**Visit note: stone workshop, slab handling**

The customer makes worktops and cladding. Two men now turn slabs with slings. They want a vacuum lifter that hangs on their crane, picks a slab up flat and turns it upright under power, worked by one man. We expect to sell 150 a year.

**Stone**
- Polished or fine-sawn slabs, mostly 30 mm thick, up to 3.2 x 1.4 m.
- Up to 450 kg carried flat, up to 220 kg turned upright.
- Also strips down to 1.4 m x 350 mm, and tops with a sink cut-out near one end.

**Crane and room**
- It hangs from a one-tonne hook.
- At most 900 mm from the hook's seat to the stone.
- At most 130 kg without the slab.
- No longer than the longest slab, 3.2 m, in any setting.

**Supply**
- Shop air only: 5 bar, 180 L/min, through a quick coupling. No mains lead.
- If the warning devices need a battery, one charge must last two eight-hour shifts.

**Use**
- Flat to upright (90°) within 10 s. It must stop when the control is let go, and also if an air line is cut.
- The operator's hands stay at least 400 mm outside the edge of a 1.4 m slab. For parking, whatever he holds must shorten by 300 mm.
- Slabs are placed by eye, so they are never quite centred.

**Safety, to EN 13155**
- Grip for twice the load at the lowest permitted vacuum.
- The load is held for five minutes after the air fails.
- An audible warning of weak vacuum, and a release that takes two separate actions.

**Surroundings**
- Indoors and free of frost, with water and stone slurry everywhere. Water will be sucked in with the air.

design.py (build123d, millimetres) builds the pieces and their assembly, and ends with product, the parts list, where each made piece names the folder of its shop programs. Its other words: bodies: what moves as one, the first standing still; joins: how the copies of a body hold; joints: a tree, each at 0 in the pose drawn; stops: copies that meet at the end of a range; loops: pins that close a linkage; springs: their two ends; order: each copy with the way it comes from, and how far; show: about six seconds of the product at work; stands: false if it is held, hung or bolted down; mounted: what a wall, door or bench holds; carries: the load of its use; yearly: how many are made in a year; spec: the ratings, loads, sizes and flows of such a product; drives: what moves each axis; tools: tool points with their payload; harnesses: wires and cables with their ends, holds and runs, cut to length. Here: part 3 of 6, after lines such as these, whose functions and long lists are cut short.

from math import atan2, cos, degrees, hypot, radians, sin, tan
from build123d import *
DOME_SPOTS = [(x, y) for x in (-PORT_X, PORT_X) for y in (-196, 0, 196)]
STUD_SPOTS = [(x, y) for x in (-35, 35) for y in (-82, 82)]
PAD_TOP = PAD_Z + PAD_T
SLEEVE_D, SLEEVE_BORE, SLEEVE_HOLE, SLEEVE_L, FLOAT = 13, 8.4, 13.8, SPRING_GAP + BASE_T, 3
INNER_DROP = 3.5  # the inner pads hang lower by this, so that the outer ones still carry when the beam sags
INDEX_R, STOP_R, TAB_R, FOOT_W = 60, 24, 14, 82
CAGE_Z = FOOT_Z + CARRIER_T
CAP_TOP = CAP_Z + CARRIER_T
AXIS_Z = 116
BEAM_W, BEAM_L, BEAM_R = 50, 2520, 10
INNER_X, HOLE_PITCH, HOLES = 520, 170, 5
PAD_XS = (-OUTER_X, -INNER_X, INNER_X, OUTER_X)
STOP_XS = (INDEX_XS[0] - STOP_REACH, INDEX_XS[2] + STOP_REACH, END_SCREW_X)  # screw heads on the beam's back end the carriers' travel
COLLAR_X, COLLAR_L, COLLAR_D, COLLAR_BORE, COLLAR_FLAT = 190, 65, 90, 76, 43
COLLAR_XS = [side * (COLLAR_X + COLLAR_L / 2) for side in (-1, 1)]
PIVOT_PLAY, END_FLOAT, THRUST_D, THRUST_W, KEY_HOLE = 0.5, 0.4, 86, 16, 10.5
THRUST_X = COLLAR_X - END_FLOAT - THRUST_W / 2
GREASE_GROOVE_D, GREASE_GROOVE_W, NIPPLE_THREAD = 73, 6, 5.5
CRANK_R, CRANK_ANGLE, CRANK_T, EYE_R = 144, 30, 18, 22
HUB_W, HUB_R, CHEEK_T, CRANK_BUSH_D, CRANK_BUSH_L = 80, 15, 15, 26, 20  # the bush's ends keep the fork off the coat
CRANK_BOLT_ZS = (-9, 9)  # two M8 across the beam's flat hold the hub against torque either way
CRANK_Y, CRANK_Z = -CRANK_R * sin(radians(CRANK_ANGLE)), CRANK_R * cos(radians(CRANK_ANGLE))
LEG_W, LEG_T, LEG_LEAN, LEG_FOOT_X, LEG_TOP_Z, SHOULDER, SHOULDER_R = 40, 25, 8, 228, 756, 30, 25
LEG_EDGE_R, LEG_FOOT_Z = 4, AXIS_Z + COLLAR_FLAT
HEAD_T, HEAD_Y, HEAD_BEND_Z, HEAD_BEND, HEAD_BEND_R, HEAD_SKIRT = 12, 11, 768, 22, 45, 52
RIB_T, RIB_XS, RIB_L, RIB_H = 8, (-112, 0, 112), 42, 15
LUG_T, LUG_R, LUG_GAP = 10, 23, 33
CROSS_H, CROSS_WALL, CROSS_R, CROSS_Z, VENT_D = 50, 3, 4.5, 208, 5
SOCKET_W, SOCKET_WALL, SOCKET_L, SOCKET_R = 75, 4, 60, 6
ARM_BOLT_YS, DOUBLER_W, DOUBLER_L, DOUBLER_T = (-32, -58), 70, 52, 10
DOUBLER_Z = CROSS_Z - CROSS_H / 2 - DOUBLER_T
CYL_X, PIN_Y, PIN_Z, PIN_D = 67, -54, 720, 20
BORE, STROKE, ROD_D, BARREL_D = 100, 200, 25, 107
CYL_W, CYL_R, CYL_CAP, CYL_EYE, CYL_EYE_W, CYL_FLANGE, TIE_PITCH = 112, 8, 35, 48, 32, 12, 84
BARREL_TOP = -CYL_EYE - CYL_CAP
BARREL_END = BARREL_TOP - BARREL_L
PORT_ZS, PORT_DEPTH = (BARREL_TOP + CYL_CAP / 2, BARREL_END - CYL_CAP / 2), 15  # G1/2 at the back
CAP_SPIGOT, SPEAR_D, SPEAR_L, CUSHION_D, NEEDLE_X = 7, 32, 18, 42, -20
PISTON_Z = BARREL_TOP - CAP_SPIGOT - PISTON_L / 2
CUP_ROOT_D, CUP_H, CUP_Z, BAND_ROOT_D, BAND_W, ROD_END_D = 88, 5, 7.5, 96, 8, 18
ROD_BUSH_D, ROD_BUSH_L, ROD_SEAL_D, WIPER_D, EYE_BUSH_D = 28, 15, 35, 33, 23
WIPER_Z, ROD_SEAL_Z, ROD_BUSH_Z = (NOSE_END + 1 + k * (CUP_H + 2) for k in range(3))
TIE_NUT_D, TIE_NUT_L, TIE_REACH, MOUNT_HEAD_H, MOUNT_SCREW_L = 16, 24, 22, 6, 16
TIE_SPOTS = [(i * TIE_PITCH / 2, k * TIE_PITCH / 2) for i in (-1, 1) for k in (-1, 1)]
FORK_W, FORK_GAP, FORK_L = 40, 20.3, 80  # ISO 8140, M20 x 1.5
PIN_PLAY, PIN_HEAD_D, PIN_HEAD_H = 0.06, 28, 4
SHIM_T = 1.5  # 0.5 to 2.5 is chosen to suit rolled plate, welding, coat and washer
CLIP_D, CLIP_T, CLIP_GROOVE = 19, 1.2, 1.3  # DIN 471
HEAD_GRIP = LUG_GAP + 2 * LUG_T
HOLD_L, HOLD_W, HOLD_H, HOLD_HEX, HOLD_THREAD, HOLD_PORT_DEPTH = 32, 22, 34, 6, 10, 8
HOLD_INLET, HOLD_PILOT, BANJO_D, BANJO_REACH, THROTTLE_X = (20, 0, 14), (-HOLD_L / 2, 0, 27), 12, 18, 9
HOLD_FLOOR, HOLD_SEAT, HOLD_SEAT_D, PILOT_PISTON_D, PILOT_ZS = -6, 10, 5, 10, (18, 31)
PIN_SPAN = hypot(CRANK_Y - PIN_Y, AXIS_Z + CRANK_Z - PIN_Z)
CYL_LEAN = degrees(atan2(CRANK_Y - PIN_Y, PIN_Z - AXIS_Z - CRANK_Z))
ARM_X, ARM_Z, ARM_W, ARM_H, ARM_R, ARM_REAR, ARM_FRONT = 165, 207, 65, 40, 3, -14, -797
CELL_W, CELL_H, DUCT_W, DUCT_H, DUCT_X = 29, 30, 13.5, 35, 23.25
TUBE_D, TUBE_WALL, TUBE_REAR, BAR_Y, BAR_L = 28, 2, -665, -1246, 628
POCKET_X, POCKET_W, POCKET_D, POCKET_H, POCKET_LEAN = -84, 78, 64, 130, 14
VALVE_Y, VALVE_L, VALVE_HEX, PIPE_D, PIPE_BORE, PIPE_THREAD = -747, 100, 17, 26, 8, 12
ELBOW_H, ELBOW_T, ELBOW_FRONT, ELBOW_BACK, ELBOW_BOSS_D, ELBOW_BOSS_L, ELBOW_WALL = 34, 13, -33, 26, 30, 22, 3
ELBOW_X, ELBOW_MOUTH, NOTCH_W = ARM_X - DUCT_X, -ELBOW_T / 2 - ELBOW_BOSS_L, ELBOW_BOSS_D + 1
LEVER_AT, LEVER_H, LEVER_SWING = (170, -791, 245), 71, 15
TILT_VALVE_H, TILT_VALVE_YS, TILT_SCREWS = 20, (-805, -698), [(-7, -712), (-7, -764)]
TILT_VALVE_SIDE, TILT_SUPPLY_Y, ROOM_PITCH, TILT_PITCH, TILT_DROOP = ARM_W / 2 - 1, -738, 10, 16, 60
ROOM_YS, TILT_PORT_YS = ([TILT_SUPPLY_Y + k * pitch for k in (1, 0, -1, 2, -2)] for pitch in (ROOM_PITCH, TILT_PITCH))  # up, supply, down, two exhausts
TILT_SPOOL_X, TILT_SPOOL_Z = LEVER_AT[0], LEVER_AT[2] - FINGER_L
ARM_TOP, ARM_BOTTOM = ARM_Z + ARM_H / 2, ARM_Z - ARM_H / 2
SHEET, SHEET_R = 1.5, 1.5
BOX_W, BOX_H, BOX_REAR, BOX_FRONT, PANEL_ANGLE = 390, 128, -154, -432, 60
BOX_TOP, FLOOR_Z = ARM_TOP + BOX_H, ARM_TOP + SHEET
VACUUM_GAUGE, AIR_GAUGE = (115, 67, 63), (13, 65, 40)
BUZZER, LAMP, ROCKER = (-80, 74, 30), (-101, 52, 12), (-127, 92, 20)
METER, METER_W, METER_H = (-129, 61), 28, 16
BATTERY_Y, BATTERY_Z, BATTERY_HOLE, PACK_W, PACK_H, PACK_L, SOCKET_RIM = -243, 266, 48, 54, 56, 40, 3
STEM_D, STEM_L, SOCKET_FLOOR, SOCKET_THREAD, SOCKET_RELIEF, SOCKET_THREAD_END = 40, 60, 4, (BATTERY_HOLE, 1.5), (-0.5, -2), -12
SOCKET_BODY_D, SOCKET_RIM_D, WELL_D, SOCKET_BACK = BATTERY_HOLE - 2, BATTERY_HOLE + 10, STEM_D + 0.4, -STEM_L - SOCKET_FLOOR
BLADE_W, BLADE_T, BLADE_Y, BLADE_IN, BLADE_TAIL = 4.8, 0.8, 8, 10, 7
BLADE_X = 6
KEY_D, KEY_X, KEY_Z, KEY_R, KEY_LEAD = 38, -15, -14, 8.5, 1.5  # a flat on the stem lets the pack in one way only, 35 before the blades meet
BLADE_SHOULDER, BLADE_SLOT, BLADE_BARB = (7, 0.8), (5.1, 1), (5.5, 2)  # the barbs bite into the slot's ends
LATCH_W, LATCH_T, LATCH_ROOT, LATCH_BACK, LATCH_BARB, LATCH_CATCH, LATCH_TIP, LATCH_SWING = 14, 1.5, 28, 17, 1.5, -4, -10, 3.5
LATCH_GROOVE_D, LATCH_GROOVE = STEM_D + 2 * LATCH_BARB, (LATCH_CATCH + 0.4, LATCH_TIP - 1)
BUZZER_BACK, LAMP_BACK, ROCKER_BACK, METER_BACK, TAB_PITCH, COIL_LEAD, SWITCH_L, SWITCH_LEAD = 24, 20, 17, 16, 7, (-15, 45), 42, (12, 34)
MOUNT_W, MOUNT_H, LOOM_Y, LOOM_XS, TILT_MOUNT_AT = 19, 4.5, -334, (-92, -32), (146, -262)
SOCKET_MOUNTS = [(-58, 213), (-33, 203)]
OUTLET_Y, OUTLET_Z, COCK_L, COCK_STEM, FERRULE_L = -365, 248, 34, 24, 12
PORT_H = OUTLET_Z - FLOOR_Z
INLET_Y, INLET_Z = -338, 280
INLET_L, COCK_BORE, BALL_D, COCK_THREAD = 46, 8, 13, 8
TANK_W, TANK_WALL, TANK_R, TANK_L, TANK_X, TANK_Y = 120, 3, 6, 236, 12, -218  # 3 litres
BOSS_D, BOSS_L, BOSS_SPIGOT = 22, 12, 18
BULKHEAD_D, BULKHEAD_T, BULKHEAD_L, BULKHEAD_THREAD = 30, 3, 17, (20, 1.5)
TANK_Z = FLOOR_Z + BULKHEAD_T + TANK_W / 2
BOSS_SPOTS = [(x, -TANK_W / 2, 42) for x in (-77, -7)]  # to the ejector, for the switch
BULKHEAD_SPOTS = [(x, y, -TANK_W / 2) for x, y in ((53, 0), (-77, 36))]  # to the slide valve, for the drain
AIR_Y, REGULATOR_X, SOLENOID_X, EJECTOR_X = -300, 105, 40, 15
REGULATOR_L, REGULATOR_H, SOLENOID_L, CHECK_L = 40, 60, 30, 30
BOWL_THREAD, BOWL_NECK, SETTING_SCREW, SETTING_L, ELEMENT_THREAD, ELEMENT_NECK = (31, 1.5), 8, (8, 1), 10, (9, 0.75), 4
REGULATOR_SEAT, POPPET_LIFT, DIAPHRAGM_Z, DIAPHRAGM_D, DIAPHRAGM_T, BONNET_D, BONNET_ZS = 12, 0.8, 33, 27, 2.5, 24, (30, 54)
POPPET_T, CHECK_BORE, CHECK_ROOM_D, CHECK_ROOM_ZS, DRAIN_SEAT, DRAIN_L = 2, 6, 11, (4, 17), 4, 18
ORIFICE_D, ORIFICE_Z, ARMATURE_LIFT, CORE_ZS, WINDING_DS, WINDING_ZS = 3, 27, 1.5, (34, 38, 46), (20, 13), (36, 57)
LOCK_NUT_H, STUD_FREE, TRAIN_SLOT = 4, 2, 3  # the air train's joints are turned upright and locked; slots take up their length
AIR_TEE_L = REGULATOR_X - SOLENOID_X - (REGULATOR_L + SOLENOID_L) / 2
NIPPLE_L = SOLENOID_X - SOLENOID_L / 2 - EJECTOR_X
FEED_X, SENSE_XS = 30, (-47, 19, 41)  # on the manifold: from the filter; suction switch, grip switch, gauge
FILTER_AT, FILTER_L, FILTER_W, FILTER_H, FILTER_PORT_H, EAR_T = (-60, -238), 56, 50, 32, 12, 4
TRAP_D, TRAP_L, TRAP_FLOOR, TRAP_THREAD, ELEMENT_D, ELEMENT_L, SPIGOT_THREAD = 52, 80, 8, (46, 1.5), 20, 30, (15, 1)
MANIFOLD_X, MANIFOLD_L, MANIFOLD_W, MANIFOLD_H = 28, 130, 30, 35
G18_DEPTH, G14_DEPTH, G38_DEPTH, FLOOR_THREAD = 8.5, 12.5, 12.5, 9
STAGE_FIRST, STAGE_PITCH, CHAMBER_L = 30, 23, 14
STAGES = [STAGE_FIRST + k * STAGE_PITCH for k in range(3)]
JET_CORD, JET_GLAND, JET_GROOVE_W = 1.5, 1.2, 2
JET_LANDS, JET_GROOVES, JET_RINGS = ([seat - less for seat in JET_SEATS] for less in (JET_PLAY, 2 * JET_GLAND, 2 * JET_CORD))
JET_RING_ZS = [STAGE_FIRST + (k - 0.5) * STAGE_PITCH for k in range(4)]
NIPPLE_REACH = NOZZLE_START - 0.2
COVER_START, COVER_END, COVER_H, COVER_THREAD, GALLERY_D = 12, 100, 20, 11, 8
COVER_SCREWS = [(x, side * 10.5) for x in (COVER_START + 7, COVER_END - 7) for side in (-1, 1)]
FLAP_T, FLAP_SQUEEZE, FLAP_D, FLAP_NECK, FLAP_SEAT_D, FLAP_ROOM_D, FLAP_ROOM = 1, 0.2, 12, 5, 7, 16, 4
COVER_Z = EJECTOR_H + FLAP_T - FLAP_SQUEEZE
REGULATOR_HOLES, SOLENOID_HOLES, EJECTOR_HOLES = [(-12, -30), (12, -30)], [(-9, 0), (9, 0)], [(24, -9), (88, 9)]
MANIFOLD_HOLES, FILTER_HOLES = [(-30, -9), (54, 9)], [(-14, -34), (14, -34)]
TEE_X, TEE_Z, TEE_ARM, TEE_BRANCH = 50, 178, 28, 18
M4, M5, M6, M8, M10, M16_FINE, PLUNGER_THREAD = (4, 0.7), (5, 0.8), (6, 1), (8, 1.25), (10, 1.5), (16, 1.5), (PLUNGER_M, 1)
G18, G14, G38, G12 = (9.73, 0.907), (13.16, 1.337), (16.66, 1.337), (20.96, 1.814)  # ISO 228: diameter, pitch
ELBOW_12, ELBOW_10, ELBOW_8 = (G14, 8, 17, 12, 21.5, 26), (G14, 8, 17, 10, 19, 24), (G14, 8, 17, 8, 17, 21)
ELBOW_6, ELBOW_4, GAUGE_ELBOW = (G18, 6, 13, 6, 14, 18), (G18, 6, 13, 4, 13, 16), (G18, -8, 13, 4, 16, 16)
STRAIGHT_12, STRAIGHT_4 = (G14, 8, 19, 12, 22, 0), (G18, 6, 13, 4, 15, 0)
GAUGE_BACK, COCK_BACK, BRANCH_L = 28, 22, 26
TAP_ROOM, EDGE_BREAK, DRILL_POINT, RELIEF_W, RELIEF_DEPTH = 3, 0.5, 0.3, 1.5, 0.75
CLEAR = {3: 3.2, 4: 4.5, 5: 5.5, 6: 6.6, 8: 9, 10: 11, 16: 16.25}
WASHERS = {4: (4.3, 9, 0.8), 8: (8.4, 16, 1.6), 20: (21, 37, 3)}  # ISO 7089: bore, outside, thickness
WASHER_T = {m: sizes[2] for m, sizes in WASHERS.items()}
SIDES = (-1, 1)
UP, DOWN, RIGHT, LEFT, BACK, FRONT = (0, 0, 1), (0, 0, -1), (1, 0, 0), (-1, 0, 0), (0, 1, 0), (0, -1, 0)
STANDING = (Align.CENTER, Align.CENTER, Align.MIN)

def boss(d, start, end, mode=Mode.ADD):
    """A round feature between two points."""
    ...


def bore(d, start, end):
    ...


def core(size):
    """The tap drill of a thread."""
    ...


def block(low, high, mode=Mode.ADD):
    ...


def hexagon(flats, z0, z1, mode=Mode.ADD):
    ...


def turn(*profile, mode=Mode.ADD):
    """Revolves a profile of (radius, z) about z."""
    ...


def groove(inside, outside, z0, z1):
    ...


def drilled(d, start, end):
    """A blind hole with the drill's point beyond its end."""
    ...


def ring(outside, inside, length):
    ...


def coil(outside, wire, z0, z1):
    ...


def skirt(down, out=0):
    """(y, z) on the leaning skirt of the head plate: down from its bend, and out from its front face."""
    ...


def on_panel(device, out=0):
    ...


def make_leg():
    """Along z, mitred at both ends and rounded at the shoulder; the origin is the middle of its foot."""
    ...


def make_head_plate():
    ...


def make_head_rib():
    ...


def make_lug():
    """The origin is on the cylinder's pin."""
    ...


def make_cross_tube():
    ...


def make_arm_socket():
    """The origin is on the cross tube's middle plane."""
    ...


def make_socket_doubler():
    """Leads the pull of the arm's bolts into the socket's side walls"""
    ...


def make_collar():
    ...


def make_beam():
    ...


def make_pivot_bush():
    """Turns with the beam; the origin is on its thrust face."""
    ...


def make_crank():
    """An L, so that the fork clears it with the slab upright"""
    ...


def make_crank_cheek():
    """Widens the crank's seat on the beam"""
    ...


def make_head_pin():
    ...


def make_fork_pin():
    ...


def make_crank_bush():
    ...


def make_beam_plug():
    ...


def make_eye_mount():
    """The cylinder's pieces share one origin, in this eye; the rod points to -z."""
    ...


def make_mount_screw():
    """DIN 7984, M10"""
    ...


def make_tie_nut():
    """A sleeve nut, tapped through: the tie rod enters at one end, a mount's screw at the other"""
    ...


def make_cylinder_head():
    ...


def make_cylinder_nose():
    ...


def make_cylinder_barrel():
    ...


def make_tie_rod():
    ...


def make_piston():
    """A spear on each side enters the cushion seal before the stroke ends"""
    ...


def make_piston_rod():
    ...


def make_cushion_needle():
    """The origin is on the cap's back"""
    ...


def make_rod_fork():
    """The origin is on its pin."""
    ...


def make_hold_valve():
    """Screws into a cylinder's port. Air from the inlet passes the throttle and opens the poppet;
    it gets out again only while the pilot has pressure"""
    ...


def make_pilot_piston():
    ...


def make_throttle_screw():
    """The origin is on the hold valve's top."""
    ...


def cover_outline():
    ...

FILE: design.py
def make_flap_sheet():
    """The cover's gasket. Two tongues of it shut the later stages once the first draws deeper than they do"""
    with BuildPart() as part:
        extrude(cover_outline(), FLAP_T)
        with BuildSketch():
            with Locations((STAGE_FIRST, 0)):
                Circle(GALLERY_D / 2)
            with Locations([(x, 0) for x in STAGES[1:]]):
                Circle(FLAP_ROOM_D / 2)
                Circle(FLAP_D / 2, mode=Mode.SUBTRACT)
                Rectangle(FLAP_D, FLAP_NECK, align=(Align.MAX, Align.CENTER), mode=Mode.SUBTRACT)
            for x, y in COVER_SCREWS:  # notches for the washers that limit its squeeze
                SlotCenterPoint((x, 2 * y), (x, y), WASHERS[4][1] + 0.4)
        extrude(amount=FLAP_T, mode=Mode.SUBTRACT)
    return part.part


def make_ejector_cover():
    """Its gallery leads from the G1/4 suction port to the three stages; its underside is the flaps' seat"""
    suction = (COVER_END, 0, COVER_H / 2)
    with BuildPart() as part:
        extrude(cover_outline(), COVER_H)
        bore(G14[0], suction, (COVER_END - G14_DEPTH, 0, COVER_H / 2))
        drilled(core(G14), suction, (COVER_END - G14_DEPTH - TAP_ROOM, 0, COVER_H / 2))
        drilled(GALLERY_D, suction, (STAGE_FIRST - GALLERY_D / 2, 0, COVER_H / 2))
        for x in STAGES:
            bore(FLAP_SEAT_D, (x, 0, 0), (x, 0, COVER_H / 2))
    return part.part


# ================================================================ bought units of the box: z = 0 is the face they sit on
def mounting_holes(spots, depth):
    for x, y in spots:
        bore(5, (x, y, 0), (x, y, depth))


def gauge_case(d):
    with BuildPart() as part:
        turn((0, -36), (G18[0] / 2, -36), (G18[0] / 2, -22), (d / 2, -22), (d / 2, 0), (d / 2 + 4, 0), (d / 2 + 3, 4), (d / 2, 4), (d / 2, 0.5), (0, 0.5))
        hexagon(12, -GAUGE_BACK, -22)
        bore(3, (0, 0, -36), (0, 0, -22))
        bore(2, (0, 0, 1), (0, 0, -5))
    return part.part


def gauge_dial(d):
    with BuildPart() as part:
        boss(d, (0, 0, 0.5), (0, 0, 1.3))
        Hole(1.5)
        with BuildSketch(Plane.XY.offset(1.3)):
            with PolarLocations(0.41 * d, 11, -45, 270, endpoint=True):
                Rectangle(d / 10, 0.8)
        extrude(amount=-0.3, mode=Mode.SUBTRACT)
    return part.part


def gauge_pointer(d):
    with BuildPart() as part:
        with BuildSketch(Plane.XY.offset(1.8)):
            Polygon((-d / 8, -1.5), (0.4 * d, -0.3), (0.4 * d, 0.3), (-d / 8, 1.5), align=None, rotation=160)
        extrude(amount=0.5)
        boss(d / 8, (0, 0, 1.3), (0, 0, 2.5))
        boss(2, (0, 0, 1.3), (0, 0, -5))
    return part.part


def gauge_lens(d):
    with BuildPart() as part:
        boss(d, (0, 0, 3), (0, 0, 4))
    return part.part


def make_buzzer():
    r = BUZZER[2] / 2
    with BuildPart() as part:
        turn((0, -BUZZER_BACK), (r, -BUZZER_BACK), (r, 0), (r + 3, 0), (r + 3, 5), (r + 1, 7), (0, 7))
        with BuildSketch(Plane.XY.offset(7)):
            Circle(2.5)
            with PolarLocations(8, 6):
                Circle(1.5)
        extrude(amount=-3, mode=Mode.SUBTRACT)
    return part.part


def make_lamp():
    r = LAMP[2] / 2
    with BuildPart() as part:
        turn((0, -LAMP_BACK), (r, -LAMP_BACK), (r, 0), (r + 1.5, 0), (r + 1.5, 2), (r - 1, 3), (r - 1, 7), (0, 7))
        fillet(part.edges().sort_by(Axis.Z)[-1], 3)
    return part.part


def make_rocker_switch():
    r, grip = ROCKER[2] / 2, -2 * SHEET
    with BuildPart() as part:
        turn((0, -ROCKER_BACK), (r, -ROCKER_BACK), (r, grip - 4), (r + 0.6, grip), (r, grip), (r, 0), (r + 3, 0), (r + 2.5, 2.5), (0, 2.5))
        bore(17.5, (0, 0, -5), (0, 0, 3))
        bore(2.1, (-9.5, 0, 0), (9.5, 0, 0))
    return part.part


def blade(length):
    """A flat terminal along z, with a solder eye at z = 0."""
    with BuildPart() as part:
        Box(BLADE_W, BLADE_T, length, align=STANDING)
        chamfer(part.edges().filter_by(Axis.Y).group_by(Axis.Z)[0], 0.8)
        bore(1.6, (0, -BLADE_T, 2), (0, BLADE_T, 2))
    return part.part


def make_rocker():
    with BuildPart() as part:
        with Locations(Rot(-10, 0, 0)):
            with Locations((0, 0, -2)):
                Cylinder(8, 6, align=STANDING)
        boss(2, (-9.4, 0, 0), (9.4, 0, 0))
    return part.part


def make_voltmeter():
    w, grip = METER_W / 2, -2 * SHEET
    with BuildPart() as part:
        block((-w, -METER_H / 2, -METER_BACK), (w, METER_H / 2, 0))
        Box(METER_W + 4, METER_H + 4, 2, align=STANDING)
        block((2 - w, 2 - METER_H / 2, 1.5), (w - 2, METER_H / 2 - 2, 2), Mode.SUBTRACT)
        with BuildSketch(Plane.XZ):  # clips
            Polygon((-w, grip - 4), (w, grip - 4), (w + 0.6, grip), (-w - 0.6, grip), align=None)
        extrude(amount=4, both=True)
    return part.part


def keyed(play):
    """The outline of the pack's stem, or of its well, beyond the round mouth."""
    with BuildSketch(Plane.XY.offset(KEY_Z)) as outline:
        Circle(KEY_D / 2 + play)
        with Locations((KEY_X - play, 0)):
            Rectangle(KEY_D, KEY_D, align=(Align.MAX, Align.CENTER), mode=Mode.SUBTRACT)
        fillet(outline.vertices().group_by(Axis.X)[0], KEY_R + play)
    return outline.sketch


def make_battery_socket():
    """Takes the stem of a 12 V tool battery; a ring nut holds it in the box's side."""
    neck, body, rim, well, (seat, relief) = BATTERY_HOLE / 2, SOCKET_BODY_D / 2, SOCKET_RIM_D / 2, WELL_D / 2, SOCKET_RELIEF
    with BuildPart() as part:
        turn((0, SOCKET_BACK), (body - EDGE_BREAK, SOCKET_BACK), (body, SOCKET_BACK + EDGE_BREAK), (body, SOCKET_THREAD_END - 1), (neck, SOCKET_THREAD_END),
             (neck, relief), (body, relief), (body, seat), (neck, seat), (neck, 0), (rim, 0), (rim, SOCKET_RIM - EDGE_BREAK), (rim - EDGE_BREAK, SOCKET_RIM),
             (well + 1.5, SOCKET_RIM), (well, 0), (well, KEY_Z - 1), (0, KEY_Z - 1))
        extrude(keyed(well - STEM_D / 2), -STEM_L - KEY_Z, mode=Mode.SUBTRACT)
        bore(LATCH_GROOVE_D, *[(0, 0, z) for z in LATCH_GROOVE])
        with BuildSketch(Plane.XY.offset(SOCKET_BACK)):
            with Locations([(BLADE_X, side * BLADE_Y) for side in SIDES]):
                SlotOverall(*BLADE_SLOT)
        extrude(amount=SOCKET_FLOOR, mode=Mode.SUBTRACT)
    return part.part


def make_battery_contact():
    """Tab 4.8 x 0.8, DIN 46244. It is pressed in from the well, so that its shoulders take the pack's push, and its barbs the pull"""
    foot, (across, length) = BLADE_TAIL + EDGE_BREAK, BLADE_BARB
    with BuildPart() as part:
        add(blade(BLADE_TAIL + SOCKET_FLOOR + BLADE_IN))
        chamfer(part.edges().filter_by(Axis.Y).group_by(Axis.Z)[-1], 1)
        with Locations((0, 0, BLADE_TAIL + SOCKET_FLOOR)):
            Box(BLADE_SHOULDER[0], BLADE_T, BLADE_SHOULDER[1], align=STANDING)
        with BuildSketch(Plane.XZ):
            Polygon((-BLADE_W / 2, foot), (BLADE_W / 2, foot), (across / 2, foot + length), (-across / 2, foot + length), align=None)
        extrude(amount=BLADE_T / 2, both=True)
    return part.part


def make_battery():
    with BuildPart() as part:
        with BuildSketch(Plane.XY.offset(SOCKET_RIM)):
            RectangleRounded(PACK_W, PACK_H, 19)
        extrude(amount=PACK_L)
        fillet(part.edges().group_by(Axis.Z)[-1], 7)
        boss(STEM_D, (0, 0, SOCKET_RIM), (0, 0, KEY_Z))
        extrude(keyed(0), 1 - STEM_L - KEY_Z)
        chamfer(part.edges().group_by(Axis.Z)[0], KEY_LEAD)
        with Locations([(BLADE_X, side * BLADE_Y, -STEM_L) for side in SIDES]):
            Box(BLADE_W, BLADE_T, BLADE_IN + 1, align=STANDING, mode=Mode.SUBTRACT)
        with Locations([half_turn(side) for side in SIDES]):
            block((-LATCH_W / 2 - 0.2, LATCH_BACK - 3, LATCH_TIP - 0.5), (LATCH_W / 2 + 0.2, PACK_H, LATCH_ROOT), Mode.SUBTRACT)
    return part.part


def make_battery_latch():
    """One of the pack's two spring clips: it is rooted at its outer end, and its barb catches in the socket's groove."""
    barb, neck, face, knee = STEM_D / 2 + LATCH_BARB, LATCH_BACK + LATCH_T, PACK_H / 2, SOCKET_RIM + 1
    with BuildPart() as part:
        with BuildSketch(Plane.YZ):
            Polygon((face - LATCH_T, LATCH_ROOT), (face - LATCH_T, knee + 4 + LATCH_T), (LATCH_BACK, knee + LATCH_T), (LATCH_BACK, LATCH_TIP), (neck, LATCH_TIP),
                    (barb, LATCH_CATCH - 0.5), (barb, LATCH_CATCH), (neck, LATCH_CATCH), (neck, knee + 0.5), (face, knee + 4.5), (face, LATCH_ROOT), align=None)
        extrude(amount=LATCH_W / 2, both=True)
        turn((barb - 0.1, LATCH_TIP), (PACK_H, LATCH_TIP), (PACK_H, 0), (barb - 0.1, 0), mode=Mode.SUBTRACT)
    return part.part


def ball_valve(hose):
    """Along z, its stem toward +y. With a hose it screws into a tee; else it passes the box's side, and has a push-in end inside."""
    with BuildPart() as part:
        hexagon(22, 0, COCK_L if hose else INLET_L)
        boss(G38[0], (0, 0, 0), (0, 0, -COCK_THREAD if hose else -COCK_BACK))
        if hose:
            boss(21, (0, 0, COCK_L), (0, 0, COCK_L + FERRULE_L))
        else:
            bore(G14[0], (0, 0, INLET_L), (0, 0, INLET_L - G14_DEPTH))  # G1/4, ISO 228
        Hole(COCK_BORE / 2)
        with Locations((0, 0, COCK_STEM)):
            Sphere(BALL_D / 2 + 0.03, mode=Mode.SUBTRACT)
        bore(6.1, (0, 0, COCK_STEM), (0, 11, COCK_STEM))
        bore(8.1, (0, 7.5, COCK_STEM), (0, 9.1, COCK_STEM))
    return part.part


def make_outlet_union():
    """Through the box's side along z, with a push-in end inside."""
    with BuildPart() as part:
        hexagon(22, 0, COCK_L)
        boss(G38[0], (0, 0, 0), (0, 0, -COCK_BACK))
        boss(21, (0, 0, COCK_L), (0, 0, COCK_L + FERRULE_L))
        Hole(COCK_BORE / 2)
    return part.part


def make_valve_handle():
    with BuildPart() as part:
        boss(16, (0, 11, COCK_STEM), (0, 24, COCK_STEM))
        with BuildSketch(Plane.XZ.offset(-20)):
            with Locations((0, COCK_STEM)):
                SlotOverall(24, 9, rotation=90)
        extrude(amount=-12)
        boss(6, (0, 0, COCK_STEM), (0, 11, COCK_STEM))
        boss(8, (0, 7.6, COCK_STEM), (0, 9, COCK_STEM))  # the stem's collar and the ball
        with Locations((0, 0, COCK_STEM)):
            Sphere(BALL_D / 2)
            Hole(COCK_BORE / 2)
    return part.part

def make_air_plug():
    """Quick plug of nominal bore 7.2, G1/4"""
    with BuildPart() as part:
        hexagon(17, 0, 6)
        turn((0, -9), (G14[0] / 2, -9), (G14[0] / 2, 6), (6, 6), (6, 14), (4.8, 15), (4.8, 17), (6, 18), (6, 20), (5, 21), (5, 26), (0, 26))
        Hole(3.6)
    return part.part


def inline_ports(length, height=PORT_H):
    for side in SIDES:
        bore(G14[0], (side * length / 2, 0, height), (side * (length / 2 - 11), 0, height))


def poppet(d, seat, stem=0):
    """A rubber-faced disc under a seat, with a spigot for its spring, and a stem if something pushes it open."""
    with BuildPart() as part:
        boss(d, (0, 0, seat - POPPET_T), (0, 0, seat))
        boss(d / 2, (0, 0, seat - 2.5 * POPPET_T), (0, 0, seat))
        if stem:
            boss(2.5, (0, 0, seat), (0, 0, stem))
    return part.part


def make_regulator():
    """Air enters at +x, drops into the bowl, and rises through the element and past the poppet; the outlet's pressure lifts the diaphragm against the spring."""
    with BuildPart() as part:
        block((-REGULATOR_L / 2, REGULATOR_HOLES[0][1] - 6, 0), (REGULATOR_L / 2, 0, EAR_T))
        Box(REGULATOR_L, REGULATOR_L, 36, align=STANDING)
        Cylinder(15, REGULATOR_H, align=STANDING)
        boss(BOWL_THREAD[0], (0, 0, 0), (0, 0, -BOWL_NECK))
        boss(ELEMENT_THREAD[0], (0, 0, 0), (0, 0, -BOWL_NECK - ELEMENT_NECK))
        inline_ports(REGULATOR_L)
        bore(5, (10.5, 0, PORT_H), (10.5, 0, -BOWL_NECK))
        for d, z0, z1 in ((5.5, -BOWL_NECK - ELEMENT_NECK, PORT_H + 3), (10, 0, REGULATOR_SEAT), (2.6, PORT_H, DIAPHRAGM_Z), (BONNET_D, *BONNET_ZS),
                          (DIAPHRAGM_D, DIAPHRAGM_Z, DIAPHRAGM_Z + 1), (SETTING_SCREW[0], DIAPHRAGM_Z, REGULATOR_H)):
            bore(d, (0, 0, z0), (0, 0, z1))
        bore(5, (0, 0, PORT_H), (-REGULATOR_L / 2, 0, PORT_H))
        bore(1.5, (-6, 0, PORT_H), (-6, 0, DIAPHRAGM_Z))  # feeds the outlet's pressure back
        bore(2, (0, 0, 45), (0, REGULATOR_L / 2, 45))  # vents the bonnet
        bore(2, (0, 0, PORT_H), (0, -REGULATOR_L / 2, PORT_H))
        bore(G18[0], (0, -REGULATOR_L / 2, PORT_H), (0, G18_DEPTH - REGULATOR_L / 2, PORT_H))
        mounting_holes(REGULATOR_HOLES, EAR_T)
    return part.part


def make_diaphragm():
    """With the plate that the setting spring stands on."""
    with BuildPart() as part:
        Cylinder(DIAPHRAGM_D / 2, 1, align=STANDING)
        Cylinder(BONNET_D / 2 - 3, DIAPHRAGM_T, align=STANDING)
    return part.part


def make_regulator_cap():
    with BuildPart() as part:
        with BuildSketch():
            Circle(14)
            with PolarLocations(14.5, 12):
                Circle(1.5, mode=Mode.SUBTRACT)
        extrude(amount=28)
        boss(SETTING_SCREW[0], (0, 0, 0), (0, 0, -SETTING_L))
        boss(BONNET_D - 6, (0, 0, 2 - SETTING_L), (0, 0, -SETTING_L))
    return part.part


def make_water_bowl():
    """Hangs through the floor, with its drain at the bottom."""
    with BuildPart() as part:
        turn((0, -62), (4, -62), (4, -52), (12, -50), (18, -42), (18, 0), (BOWL_THREAD[0] / 2, 0), (BOWL_THREAD[0] / 2, -41), (10.5, -47.5), (0, -50))
    return part.part


def make_solenoid_valve():
    """Air enters at +x, rises into the room over the orifice, and leaves through it."""
    (core_foot, spring_seat, core_top), (outer, inner) = CORE_ZS, WINDING_DS
    with BuildPart() as part:
        Box(SOLENOID_L, 24, 30, align=STANDING)
        block((-14, -11, 30), (14, 11, 60))
        boss(12, (0, 0, 60), (0, 0, 67))
        boss(7, (0, 0, COIL_LEAD[1]), (0, *COIL_LEAD))
        inline_ports(SOLENOID_L)
        for d, z0, z1 in ((ORIFICE_D, PORT_H, ORIFICE_Z), (12, ORIFICE_Z, core_foot), (3.2, core_foot, spring_seat), (6, spring_seat, core_top), (9.1, core_top, 62)):
            bore(d, (0, 0, z0), (0, 0, z1))
        bore(ORIFICE_D, (6.5, 0, PORT_H + 3), (4, 0, ORIFICE_Z + 2))
        bore(ORIFICE_D + 1, (2, 0, PORT_H), (-SOLENOID_L / 2, 0, PORT_H))
        groove(inner, outer, *WINDING_ZS)
        bore(2, (0, 1 - outer / 2, COIL_LEAD[1]), (0, *COIL_LEAD))
        mounting_holes(SOLENOID_HOLES, 9)
    return part.part


def make_armature():
    """Drawn down onto the core, it shuts the orifice with its disc."""
    disc, pole = ORIFICE_Z + ARMATURE_LIFT, CORE_ZS[-1] + ARMATURE_LIFT
    with BuildPart() as part:
        for d, z0, z1 in ((5, disc, disc + POPPET_T), (3, disc, pole), (9, pole, 62)):
            boss(d, (0, 0, z0), (0, 0, z1))
    return part.part


def screw_in_unit(thread, flats, d, length, way):
    with BuildPart() as part:
        boss(thread[0], (0, 0, 0), (0, 0, -8))
        hexagon(flats, 0, 7)
        boss(d, (0, 0, 7), (0, 0, length))
        chamfer(part.edges().sort_by(Axis.Z)[-1], 1)
        bore(thread[0] - 6, (0, 0, -8), (0, 0, way))
    return part.part


def make_check_valve():
    """The ejector draws the poppet off its seat, toward the thread; when the jet stops, the air presses it shut."""
    with BuildPart() as part:
        add(screw_in_unit(G14, 17, 16, CHECK_L, 0))
        Hole(CHECK_BORE / 2)
        bore(CHECK_ROOM_D, *[(0, 0, z) for z in CHECK_ROOM_ZS])
    return part.part


def make_drain_tap():
    with BuildPart() as part:
        add(screw_in_unit(G14, 17, 12, DRAIN_L, 0))
        Hole(2)
        bore(M8[0], (0, 0, DRAIN_SEAT), (0, 0, DRAIN_L))
    return part.part


def make_drain_screw():
    """Its cone shuts the tap's seat; loosened, it lets the water out through its middle."""
    cross = DRAIN_SEAT + 2.5
    with BuildPart() as part:
        turn((0, DRAIN_SEAT - 1), (1, DRAIN_SEAT - 1), (3, DRAIN_SEAT + 1), (3, DRAIN_SEAT + 4), (M8[0] / 2, DRAIN_SEAT + 4), (M8[0] / 2, DRAIN_L + 8), (0, DRAIN_L + 8))
        block((-10, -1.5, DRAIN_L + 2), (10, 1.5, DRAIN_L + 8))
        bore(3, (0, 0, cross - 1.2), (0, 0, DRAIN_L + 8))
        bore(2, (-4, 0, cross), (4, 0, cross))
    return part.part


def vacuum_switch(thread, flats):
    with BuildPart() as part:
        add(screw_in_unit(thread, flats, 16, SWITCH_L, 7))
        boss(8, (0, 0, SWITCH_LEAD[1]), (0, *SWITCH_LEAD))
    return part.part


def make_tie_mount():
    """The bundle lies along x, the tie passes under the bridge."""
    with BuildPart() as part:
        with BuildSketch():
            RectangleRounded(MOUNT_W, MOUNT_W, 2)
        extrude(amount=1.5)
        Box(9, 6, MOUNT_H, align=STANDING)
        block((-2.2, -3, 1.5), (2.2, 3, 3.2), Mode.SUBTRACT)
    return part.part


def make_vacuum_filter():
    """Hangs under the floor by its ear. The pads' air enters at +x, drops its water in the bowl, and rises through the element"""
    down = TRAP_THREAD[0] / 2 - 6
    with BuildPart() as part:
        Box(FILTER_L, FILTER_W, FILTER_H, align=STANDING)
        block((-FILTER_L / 2, FILTER_HOLES[0][1] - 6, FILTER_H - EAR_T), (FILTER_L / 2, 0, FILTER_H))
        boss(TRAP_THREAD[0], (0, 0, 0), (0, 0, -BOWL_NECK))
        boss(SPIGOT_THREAD[0], (0, 0, 0), (0, 0, -BOWL_NECK - ELEMENT_NECK))
        inline_ports(FILTER_L, FILTER_PORT_H)
        bore(8, (down, 0, FILTER_PORT_H + 2), (down, 0, -BOWL_NECK))
        bore(9, (0, 0, FILTER_PORT_H + 5), (0, 0, -BOWL_NECK - ELEMENT_NECK))
        bore(8, (0, 0, FILTER_PORT_H), (-FILTER_L / 2, 0, FILTER_PORT_H))
        with Locations(FILTER_HOLES):
            Hole(CLEAR[5] / 2)
    return part.part


def make_trap_bowl():
    """Holds 55 mL under the element, and unscrews by hand"""
    with BuildPart() as part:
        boss(TRAP_D, (0, 0, 0), (0, 0, -TRAP_L))
        fillet(part.edges().sort_by(Axis.Z)[0], TRAP_FLOOR)
        bore(TRAP_THREAD[0], (0, 0, 0), (0, 0, TRAP_FLOOR - TRAP_L))
        Hole(G14[0] / 2)
    return part.part


def filter_element(d, length):
    """A porous cup, open at z = 0."""
    with BuildPart() as part:
        Cylinder(d / 2, length, align=STANDING)
        bore(d - 5, (0, 0, 0), (0, 0, length - 2.5))
    return part.part


def push_in(kind, ways=(1,)):
    """A straight fitting, an elbow whose mouth looks to +x, or a tee; a negative thread length is a socket."""
    size, length, flats, tube, height, reach = kind
    with BuildPart() as part:
        hexagon(flats, 0, max(6, 1 - length))
        boss(tube + 4, (0, 0, 0), (0, 0, height))
        boss(size[0], (0, 0, 0), (0, 0, -length), Mode.ADD if length > 0 else Mode.SUBTRACT)
        if reach:
            boss(tube + 6, (min(ways[0] * reach, -tube / 2 - 3), 0, height), (reach, 0, height))
            bore(0.66 * tube, (min(ways[0] * reach, -tube / 2), 0, height), (reach, 0, height))
        bore(0.6 * tube, (0, 0, -length), (0, 0, height))
    return part.part


def make_air_tee():
    """Long G1/4 studs with sealing lock nuts at both ends; the branch, a push-in 6, looks to -y."""
    half = AIR_TEE_L / 2 - LOCK_NUT_H - STUD_FREE
    with BuildPart() as part:
        hexagon(17, -half, half)
        Cylinder(G14[0] / 2, AIR_TEE_L + 16)
        boss(12, (0, 0, 0), (0, -BRANCH_L, 0))
        bore(4, (0, 0, 0), (0, -BRANCH_L, 0))
        Hole(4)
    return part.part


def make_nipple():
    """G1/4 with a sealing lock nut from the solenoid valve, G3/8 into the ejector, where its end keeps the nozzle in."""
    with BuildPart() as part:
        hexagon(22, LOCK_NUT_H + STUD_FREE - NIPPLE_L, 0)
        boss(G14[0], (0, 0, 0), (0, 0, -NIPPLE_L - 8))
        boss(G38[0], (0, 0, 0), (0, 0, NIPPLE_REACH))
        Hole(4)
    return part.part


# ================================================================ standard parts
def shank(d, length):
    turn((0, 0), (0, -length), (d / 2 - 0.6, -length), (d / 2, 0.6 - length), (d / 2, 0))


def cap_screw(d, length):
    """ISO 4762"""
    head, key = {3: (5.5, 2.5), 4: (7, 3), 5: (8.5, 4), 6: (10, 5), 8: (13, 6)}[d]
    with BuildPart() as part:
        turn((0, 0), (head / 2, 0), (head / 2, 0.9 * d), (head / 2 - 0.1 * d, d), (0, d))
        hexagon(key, 0.45 * d, d, Mode.SUBTRACT)
        shank(d, length)
    return part.part


def button_screw(d, length):
    """ISO 7380"""
    head, key = {5: (9.5, 3), 8: (14, 5)}[d]
    with BuildPart() as part:
        with BuildSketch(Plane.XZ):
            with BuildLine():
                Polyline((0.4 * d, 0.55 * d), (0, 0.55 * d), (0, 0), (head / 2, 0), (head / 2, 0.08 * d))
                RadiusArc((head / 2, 0.08 * d), (0.4 * d, 0.55 * d), -d)
            make_face()
        revolve(axis=Axis.Z)
        hexagon(key, 0.15 * d, d, Mode.SUBTRACT)
        shank(d, length)
    return part.part


def countersunk_screw(d, length):
    """ISO 10642"""
    with BuildPart() as part:
        turn((0, 0), (0, -1.12 * d), (1.12 * d, 0))
        shank(d, length)
        hexagon(4, -2.6, 0, Mode.SUBTRACT)
    return part.part


def hex_bolt(d, length):
    """ISO 4017, M8"""
    with BuildPart() as part:
        hexagon(13, 0, 5.3)
        shank(d, length)
    return part.part


def set_screw(d, length):
    """ISO 4026"""
    with BuildPart() as part:
        shank(d, length)
        hexagon(d / 2, -2, 0, Mode.SUBTRACT)
    return part.part


def nut(d, flats, height, collar=0):
    """ISO 4035; with a collar, ISO 7040"""
    with BuildPart() as part:
        hexagon(flats, 0, height)
        if collar:
            turn((0, height), (0.47 * flats, height), (0.4 * flats, height + collar), (0, height + collar))
        Hole(d / 2)
    return part.part


def make_dome_nut():
    """DIN 1587, M6"""
    with BuildPart() as part:
        boss(9.5, (0, 0, 0), (0, 0, 12))
        fillet(part.edges().sort_by(Axis.Z)[-1], 4.5)
        hexagon(10, 0, 4.8)
        bore(6, (0, 0, 0), (0, 0, 7.2))
    return part.part


def washer(m):
    inside, outside, t = WASHERS[m]
    return ring(outside, inside, t)


def o_ring(inside, cord):
    with BuildPart() as part:
        Torus((inside + cord) / 2, cord / 2)
    return part.part


def u_cup(outside, inside):
    """A lip seal as fitted; its lips point to +z."""
    a, b = inside / 2, outside / 2
    with BuildPart() as part:
        turn((a + 0.3, 0), (b - 0.3, 0), (b, CUP_H - 1.5), (b, CUP_H), (b - 1, CUP_H), ((a + b) / 2, CUP_H / 2), (a + 1, CUP_H), (a, CUP_H), (a, CUP_H - 1.5))
    return part.part


def make_circlip():
    """DIN 471, 20"""
    with BuildPart() as part:
        with BuildSketch():
            Circle(12)
            with Locations([(side * 3.2, -11.8) for side in SIDES]):
                Circle(2.4)
                Circle(1, mode=Mode.SUBTRACT)
            Circle(CLIP_D / 2, mode=Mode.SUBTRACT)
            Rectangle(2, PIN_D, align=(Align.CENTER, Align.MAX), mode=Mode.SUBTRACT)
        extrude(amount=CLIP_T)
    return part.part


def make_grease_nipple():
    """DIN 71412 A, M6"""
    with BuildPart() as part:
        hexagon(7, 0, 3)
        turn((0, 3), (2.2, 3), (2.2, 5), (3.25, 6.5), (3.25, 7.5), (2, 10), (0, 10))
        shank(M6[0], NIPPLE_THREAD)
        bore(2.5, (0, 0, -NIPPLE_THREAD), (0, 0, 8))
    return part.part


def make_clinch_nut():
    with BuildPart() as part:
        turn((2.5, -0.9), (3.2, -0.9), (3.2, 0), (4.35, 0), (4.35, 2), (2.5, 2))
    return part.part


# ================================================================ places
TURNS = {UP: (0, 0, 0), DOWN: (180, 0, 0), RIGHT: (90, 90, 0), LEFT: (90, -90, 0), BACK: (-90, 0, 0), FRONT: (90, 0, 0)}


def at(x, y, z, way=UP):
    """A place whose z points that way."""
    return Location((x, y, z), TURNS[way])


def half_turn(side):
    """What stands on the right, turned about z to the left."""
    return Rot(0, 0, 90 - 90 * side)


def side_of(x):
    return 1 if x > 0 else -1


CYLINDERS = [Location((side * CYL_X, PIN_Y, PIN_Z), (CYL_LEAN, 0, 0)) for side in SIDES]
PINS = [(at(side * (CYL_X + grip / 2), y, z, (side, 0, 0)), grip)
        for y, z, grip in ((PIN_Y, PIN_Z, HEAD_GRIP), (CRANK_Y, AXIS_Z + CRANK_Z, FORK_W)) for side in SIDES]
CAPS = [p * at(0, 0, z, way) for p in CYLINDERS for z, way in ((BARREL_TOP, DOWN), (BARREL_END, UP))]
PISTONS = [p * Pos(0, 0, PISTON_Z) for p in CYLINDERS]
CARRIERS = [Pos(x, 0, 0) * half_turn(-side_of(x)) for x in PAD_XS]
SLIDE_LOCKS, SWIVEL_LOCKS = ([p * Pos(0, y, z) for p in CARRIERS] for y, z in ((0, CAP_TOP), (-INDEX_R, CAGE_Z)))
STUDS = [(x + u, v) for x in PAD_XS for u, v in STUD_SPOTS]
INNER_STUDS, OUTER_STUDS = STUDS[4:12], STUDS[:4] + STUDS[12:]
SLEEVE_TOPS = [at(*stud, PAD_TOP + SLEEVE_L + (INNER_DROP if stud in INNER_STUDS else 0)) for stud in STUDS]
DOMES = [(x + u, v) for x in PAD_XS for u, v in DOME_SPOTS]
TEES = [Pos(side * (INNER_X + TEE_X), 0, TEE_Z) * half_turn(side) for side in SIDES]
PAD_VALVES = [p * Plane((TEE_BRANCH, 0, 0), x_dir=DOWN, z_dir=RIGHT).location for p in TEES]
CRANK_BOLTS = [at(side * CYL_X, HUB_W / 2, AXIS_Z + z, BACK) for side in SIDES for z in CRANK_BOLT_ZS]
ARM_BOLTS = [at(side * ARM_X, y, DOUBLER_Z, DOWN) for side in SIDES for y in ARM_BOLT_YS]
POCKET = Location((POCKET_X, BAR_Y, ARM_Z), (-POCKET_LEAN, 0, 0)) * Pos(0, -TUBE_D / 2, 0)
OUTLETS = [at(side * BOX_W / 2, OUTLET_Y, OUTLET_Z, (side, 0, 0)) for side in SIDES]
INLET = at(BOX_W / 2, INLET_Y, INLET_Z, RIGHT) * Rot(0, 0, 90)
BATTERY = at(-BOX_W / 2, BATTERY_Y, BATTERY_Z, LEFT)
CONTACTS = [BATTERY * Pos(BLADE_X, side * BLADE_Y, -STEM_L - SOCKET_FLOOR - BLADE_TAIL) for side in SIDES]
TABS = [on_panel(ROCKER, SHEET - ROCKER_BACK - BLADE_TAIL) * Pos(side * TAB_PITCH / 2, 0) for side in SIDES]
SUCTION_SWITCH, GRIP_SWITCH, GAUGE_PORT = (at(MANIFOLD_X + x, OUTLET_Y, FLOOR_Z + MANIFOLD_H) for x in SENSE_XS)
MOUNTS = [at(*TILT_MOUNT_AT, ARM_BOTTOM, DOWN)] + [at(x, LOOM_Y, FLOOR_Z) for x in LOOM_XS]
MOUNTS += [at(ARM_X + SOCKET_W / 2, y, z, RIGHT) * Rot(0, 0, 45) for y, z in SOCKET_MOUNTS]
CELL_FLOOR = ARM_Z - CELL_H / 2
FINGER_AT = (TILT_SPOOL_X, LEVER_AT[1], TILT_SPOOL_Z)
VALVE = at(0, VALVE_Y, ARM_Z, RIGHT)
PIPES = [at(side * VALVE_L / 2, VALVE_Y, ARM_Z, (side, 0, 0)) for side in SIDES]
TAILS = [at(side * ELBOW_X, VALVE_Y + ELBOW_BACK, ARM_Z, BACK) for side in SIDES]
TANK = at(TANK_X, TANK_Y, TANK_Z)
BOSSES, BULKHEADS = [TANK * at(*spot, FRONT) for spot in BOSS_SPOTS], [TANK * at(*spot, DOWN) for spot in BULKHEAD_SPOTS]
VACUUM_SWITCH = BOSSES[1] * Pos(0, 0, BOSS_L) * half_turn(-1)
REGULATOR, JET = at(REGULATOR_X, AIR_Y, FLOOR_Z), at(EJECTOR_X, AIR_Y, OUTLET_Z, LEFT)
EJECTOR = at(EJECTOR_X, AIR_Y, FLOOR_Z) * half_turn(-1)
CHECK_VALVE = EJECTOR * at(COVER_END, 0, COVER_Z + COVER_H / 2, RIGHT)
SOLENOID, FILTER = at(SOLENOID_X, AIR_Y, FLOOR_Z), at(*FILTER_AT, ARM_TOP - FILTER_H)
LOCK_NUTS = [at(REGULATOR_X - REGULATOR_L / 2, AIR_Y, OUTLET_Z, LEFT)] + [at(SOLENOID_X + side * SOLENOID_L / 2, AIR_Y, OUTLET_Z, (side, 0, 0)) for side in (1, -1)]
DRAINS = [BULKHEADS[1] * Pos(0, 0, BULKHEAD_L), FILTER * at(0, 0, -TRAP_L, DOWN)]


def port(x, y, z, way, mouth=None):
    """A fitting's place: it stands out that way, and an elbow looks toward mouth."""
    return Plane(origin=(x, y, z), x_dir=mouth, z_dir=way).location


HOLD_VALVES = [p * port(0, CYL_W / 2, z, BACK, DOWN) for p in CYLINDERS for z in PORT_ZS]  # left head, left nose, right head, right nose
PILOTS = [p * port(*HOLD_PILOT, LEFT, FRONT) for p in HOLD_VALVES]
THROTTLES = [p * Pos(THROTTLE_X, 0, HOLD_H) for p in HOLD_VALVES]
TILT_PORTS = [port(ARM_X + TILT_VALVE_SIDE, y, ARM_TOP + TILT_VALVE_H / 2, RIGHT, Vector(BACK).rotate(Axis.X, -TILT_DROOP)) for y in TILT_PORT_YS]
FITTINGS = {
    "Elbow 12": (ELBOW_12, [FILTER * port(FILTER_L / 2, 0, FILTER_PORT_H, RIGHT, FRONT), port(MANIFOLD_X + FEED_X, OUTLET_Y, FLOOR_Z, DOWN, (-3, 1, 0))]),
    "Elbow 10": (ELBOW_10, [FILTER * port(-FILTER_L / 2, 0, FILTER_PORT_H, LEFT, FRONT), BULKHEADS[0] * port(0, 0, BULKHEAD_L, UP, RIGHT)]),
    "Elbow 8": (ELBOW_8, [BOSSES[0] * port(0, 0, BOSS_L, UP, (-4, 1, 0)), port(REGULATOR_X + REGULATOR_L / 2, AIR_Y, OUTLET_Z, RIGHT, (0, 1, 1))]),
    "Elbow 6": (ELBOW_6, TILT_PORTS[:3] + [p * half_turn(-1) for p in PILOTS[2:]]),
    "Tee 6": (ELBOW_6, PILOTS[:2]),
    "Elbow 4": (ELBOW_4, [port(REGULATOR_X, AIR_Y - REGULATOR_L / 2, OUTLET_Z, FRONT, (-3, 0, 1))]),
    "Straight 12": (STRAIGHT_12, [port(MANIFOLD_X + side * MANIFOLD_L / 2, OUTLET_Y, OUTLET_Z, (side, 0, 0)) for side in SIDES]),
    "Straight 4": (STRAIGHT_4, [GAUGE_PORT]),
    "Gauge elbow": (GAUGE_ELBOW, [on_panel(gauge, -GAUGE_BACK) * port(0, 0, 0, DOWN, mouth) for gauge, mouth in ((VACUUM_GAUGE, BACK), (AIR_GAUGE, RIGHT))]),
}

if __name__ == "__main__":
    def copies(piece, places):
        return [place * piece for place in places]

    def fittings(name, ways=(1,)):
        kind, places = FITTINGS[name]
        return copies(push_in(kind, ways), places)

    def jet_ring(k):
        return JET * Pos(0, 0, JET_RING_ZS[k]) * o_ring(JET_RINGS[k], JET_CORD)

    assembly = Compound(children=[
        # hanger
        make_head_plate(),  # Head plate-1
        *copies(make_leg(), [half_turn(s) * Location((LEG_FOOT_X, 0, LEG_FOOT_Z), (0, -LEG_LEAN, 0)) for s in SIDES]),  # Leg
        *copies(make_head_rib(), [Location((x, *skirt(0)), (-HEAD_BEND, 0, 0)) for x in RIB_XS]),  # Head rib
        *copies(make_lug(), [at(s * CYL_X + k * (LUG_GAP + LUG_T) / 2, PIN_Y, PIN_Z) for s in SIDES for k in SIDES]),  # Lug
        at(0, 0, CROSS_Z) * make_cross_tube(),  # Cross tube-1
        *copies(make_arm_socket(), [at(s * ARM_X, 0, CROSS_Z) for s in SIDES]),  # Arm socket
        *copies(make_socket_doubler(), [at(s * ARM_X, 0, DOUBLER_Z) for s in SIDES]),  # Socket doubler
        *copies(make_collar(), [at(x - COLLAR_L / 2, 0, AXIS_Z) for x in COLLAR_XS]),  # Collar
        *copies(make_grease_nipple(), [at(x, COLLAR_D / 2, AXIS_Z, BACK) for x in COLLAR_XS]),  # Grease nipple
        # beam and tilt drive
        at(0, 0, AXIS_Z) * make_beam(),  # Beam-1
        *copies(make_beam_plug(), [at(s * BEAM_L / 2, 0, AXIS_Z, (s, 0, 0)) for s in SIDES]),  # Beam plug
        *copies(cap_screw(8, 10), [at(s * x, BEAM_W / 2, AXIS_Z, BACK) for s in SIDES for x in STOP_XS]),  # Stop screw
        *copies(make_pivot_bush(), [half_turn(s) * at(COLLAR_X - END_FLOAT, 0, AXIS_Z) for s in SIDES]),  # Pivot bush
        *copies(cap_screw(6, 10), [at(s * THRUST_X, k * BEAM_W / 2, AXIS_Z, (0, k, 0)) for s in SIDES for k in SIDES]),  # Bush screw
        *copies(make_crank(), [at(s * CYL_X, 0, AXIS_Z) for s in SIDES]),  # Crank
        *copies(make_crank_cheek(), [at(s * CYL_X + k * (CRANK_T + CHEEK_T) / 2, 0, AXIS_Z) for s in SIDES for k in SIDES]),  # Crank cheek
        *copies(make_crank_bush(), [at(s * CYL_X - CRANK_BUSH_L / 2, CRANK_Y, AXIS_Z + CRANK_Z, RIGHT) for s in SIDES]),  # Crank bush
        *copies(washer(8), CRANK_BOLTS + ARM_BOLTS),  # Bolt washer
        *copies(hex_bolt(8, 25), [p * Pos(0, 0, WASHER_T[8]) for p in CRANK_BOLTS]),  # Bolt
        *copies(hex_bolt(8, 30), [p * Pos(0, 0, WASHER_T[8]) for p in ARM_BOLTS]),  # Arm bolt
        *copies(make_cylinder_head(), CYLINDERS),  # Cylinder head
        *copies(make_cylinder_barrel(), CYLINDERS),  # Cylinder barrel
        *copies(make_cylinder_nose(), CYLINDERS),  # Cylinder nose
        *copies(make_tie_rod(), [p * Pos(x, y) for p in CYLINDERS for x, y in TIE_SPOTS]),  # Tie rod
        *copies(make_tie_nut(), [p * Pos(x, y, -CYL_CAP) for p in CAPS for x, y in TIE_SPOTS]),  # Tie nut
        *copies(make_eye_mount(), CYLINDERS),  # Eye mount
        *copies(make_mount_screw(), [p * Pos(x, y, CYL_FLANGE - CYL_EYE - MOUNT_HEAD_H) for p in CYLINDERS for x, y in TIE_SPOTS]),  # Mount screw
        *copies(ring(EYE_BUSH_D, PIN_D, CYL_EYE_W), [p * at(-CYL_EYE_W / 2, 0, 0, RIGHT) for p in CYLINDERS]),  # Eye bush
        *copies(o_ring(BORE - 4, 2), [p * Pos(0, 0, CAP_SPIGOT / 2) for p in CAPS]),  # Cap O-ring
        *copies(u_cup(CUSHION_D, SPEAR_D), CAPS),  # Cushion seal
        *copies(make_cushion_needle(), [p * at(NEEDLE_X, CYL_W / 2, z, BACK) for p in CYLINDERS for z in PORT_ZS]),  # Cushion needle
        *copies(ring(ROD_BUSH_D, ROD_D + 0.06, ROD_BUSH_L), [p * Pos(0, 0, ROD_BUSH_Z) for p in CYLINDERS]),  # Rod bush
        *copies(u_cup(ROD_SEAL_D, ROD_D), [p * Pos(0, 0, ROD_SEAL_Z) for p in CYLINDERS]),  # Rod seal
        *copies(u_cup(WIPER_D, ROD_D), [p * at(0, 0, WIPER_Z + CUP_H, DOWN) for p in CYLINDERS]),  # Rod wiper
        *copies(make_piston(), PISTONS),  # Piston
        *copies(u_cup(BORE, CUP_ROOT_D), [p * at(0, 0, s * CUP_Z, (0, 0, s)) for p in PISTONS for s in SIDES]),  # Piston seal

        *copies(ring(BORE - 0.1, BAND_ROOT_D, BAND_W), [p * Pos(0, 0, -BAND_W / 2) for p in PISTONS]),  # Wear band
        *copies(make_piston_rod(), CYLINDERS),  # Piston rod
        *copies(nut(20, 30, 10), [p * Pos(0, 0, FORK_L - PIN_SPAN) for p in CYLINDERS]),  # Rod nut
        *copies(make_rod_fork(), [p * Pos(0, 0, -PIN_SPAN) for p in CYLINDERS]),  # Rod fork
        *copies(make_head_pin(), [p for p, _ in PINS[:2]]),  # Head pin
        *copies(make_fork_pin(), [p for p, _ in PINS[2:]]),  # Fork pin
        *copies(washer(20), [p * Pos(0, 0, -grip - WASHER_T[20]) for p, grip in PINS]),  # Pin washer
        *copies(ring(PIN_HEAD_D, PIN_D + 0.1, SHIM_T), [p * Pos(0, 0, -grip - WASHER_T[20] - SHIM_T) for p, grip in PINS]),  # Pin shim
        *copies(make_circlip(), [p * Pos(0, 0, -grip - WASHER_T[20] - SHIM_T - CLIP_T) for p, grip in PINS]),  # Circlip
        *copies(make_hold_valve(), HOLD_VALVES),  # Hold valve
        *copies(make_pilot_piston(), HOLD_VALVES),  # Pilot piston
        *copies(poppet(8, HOLD_SEAT), HOLD_VALVES),  # Hold poppet
        *copies(coil(7.5, 0.5, HOLD_FLOOR, HOLD_SEAT - POPPET_T), HOLD_VALVES),  # Hold spring
        *copies(make_throttle_screw(), THROTTLES),  # Throttle screw
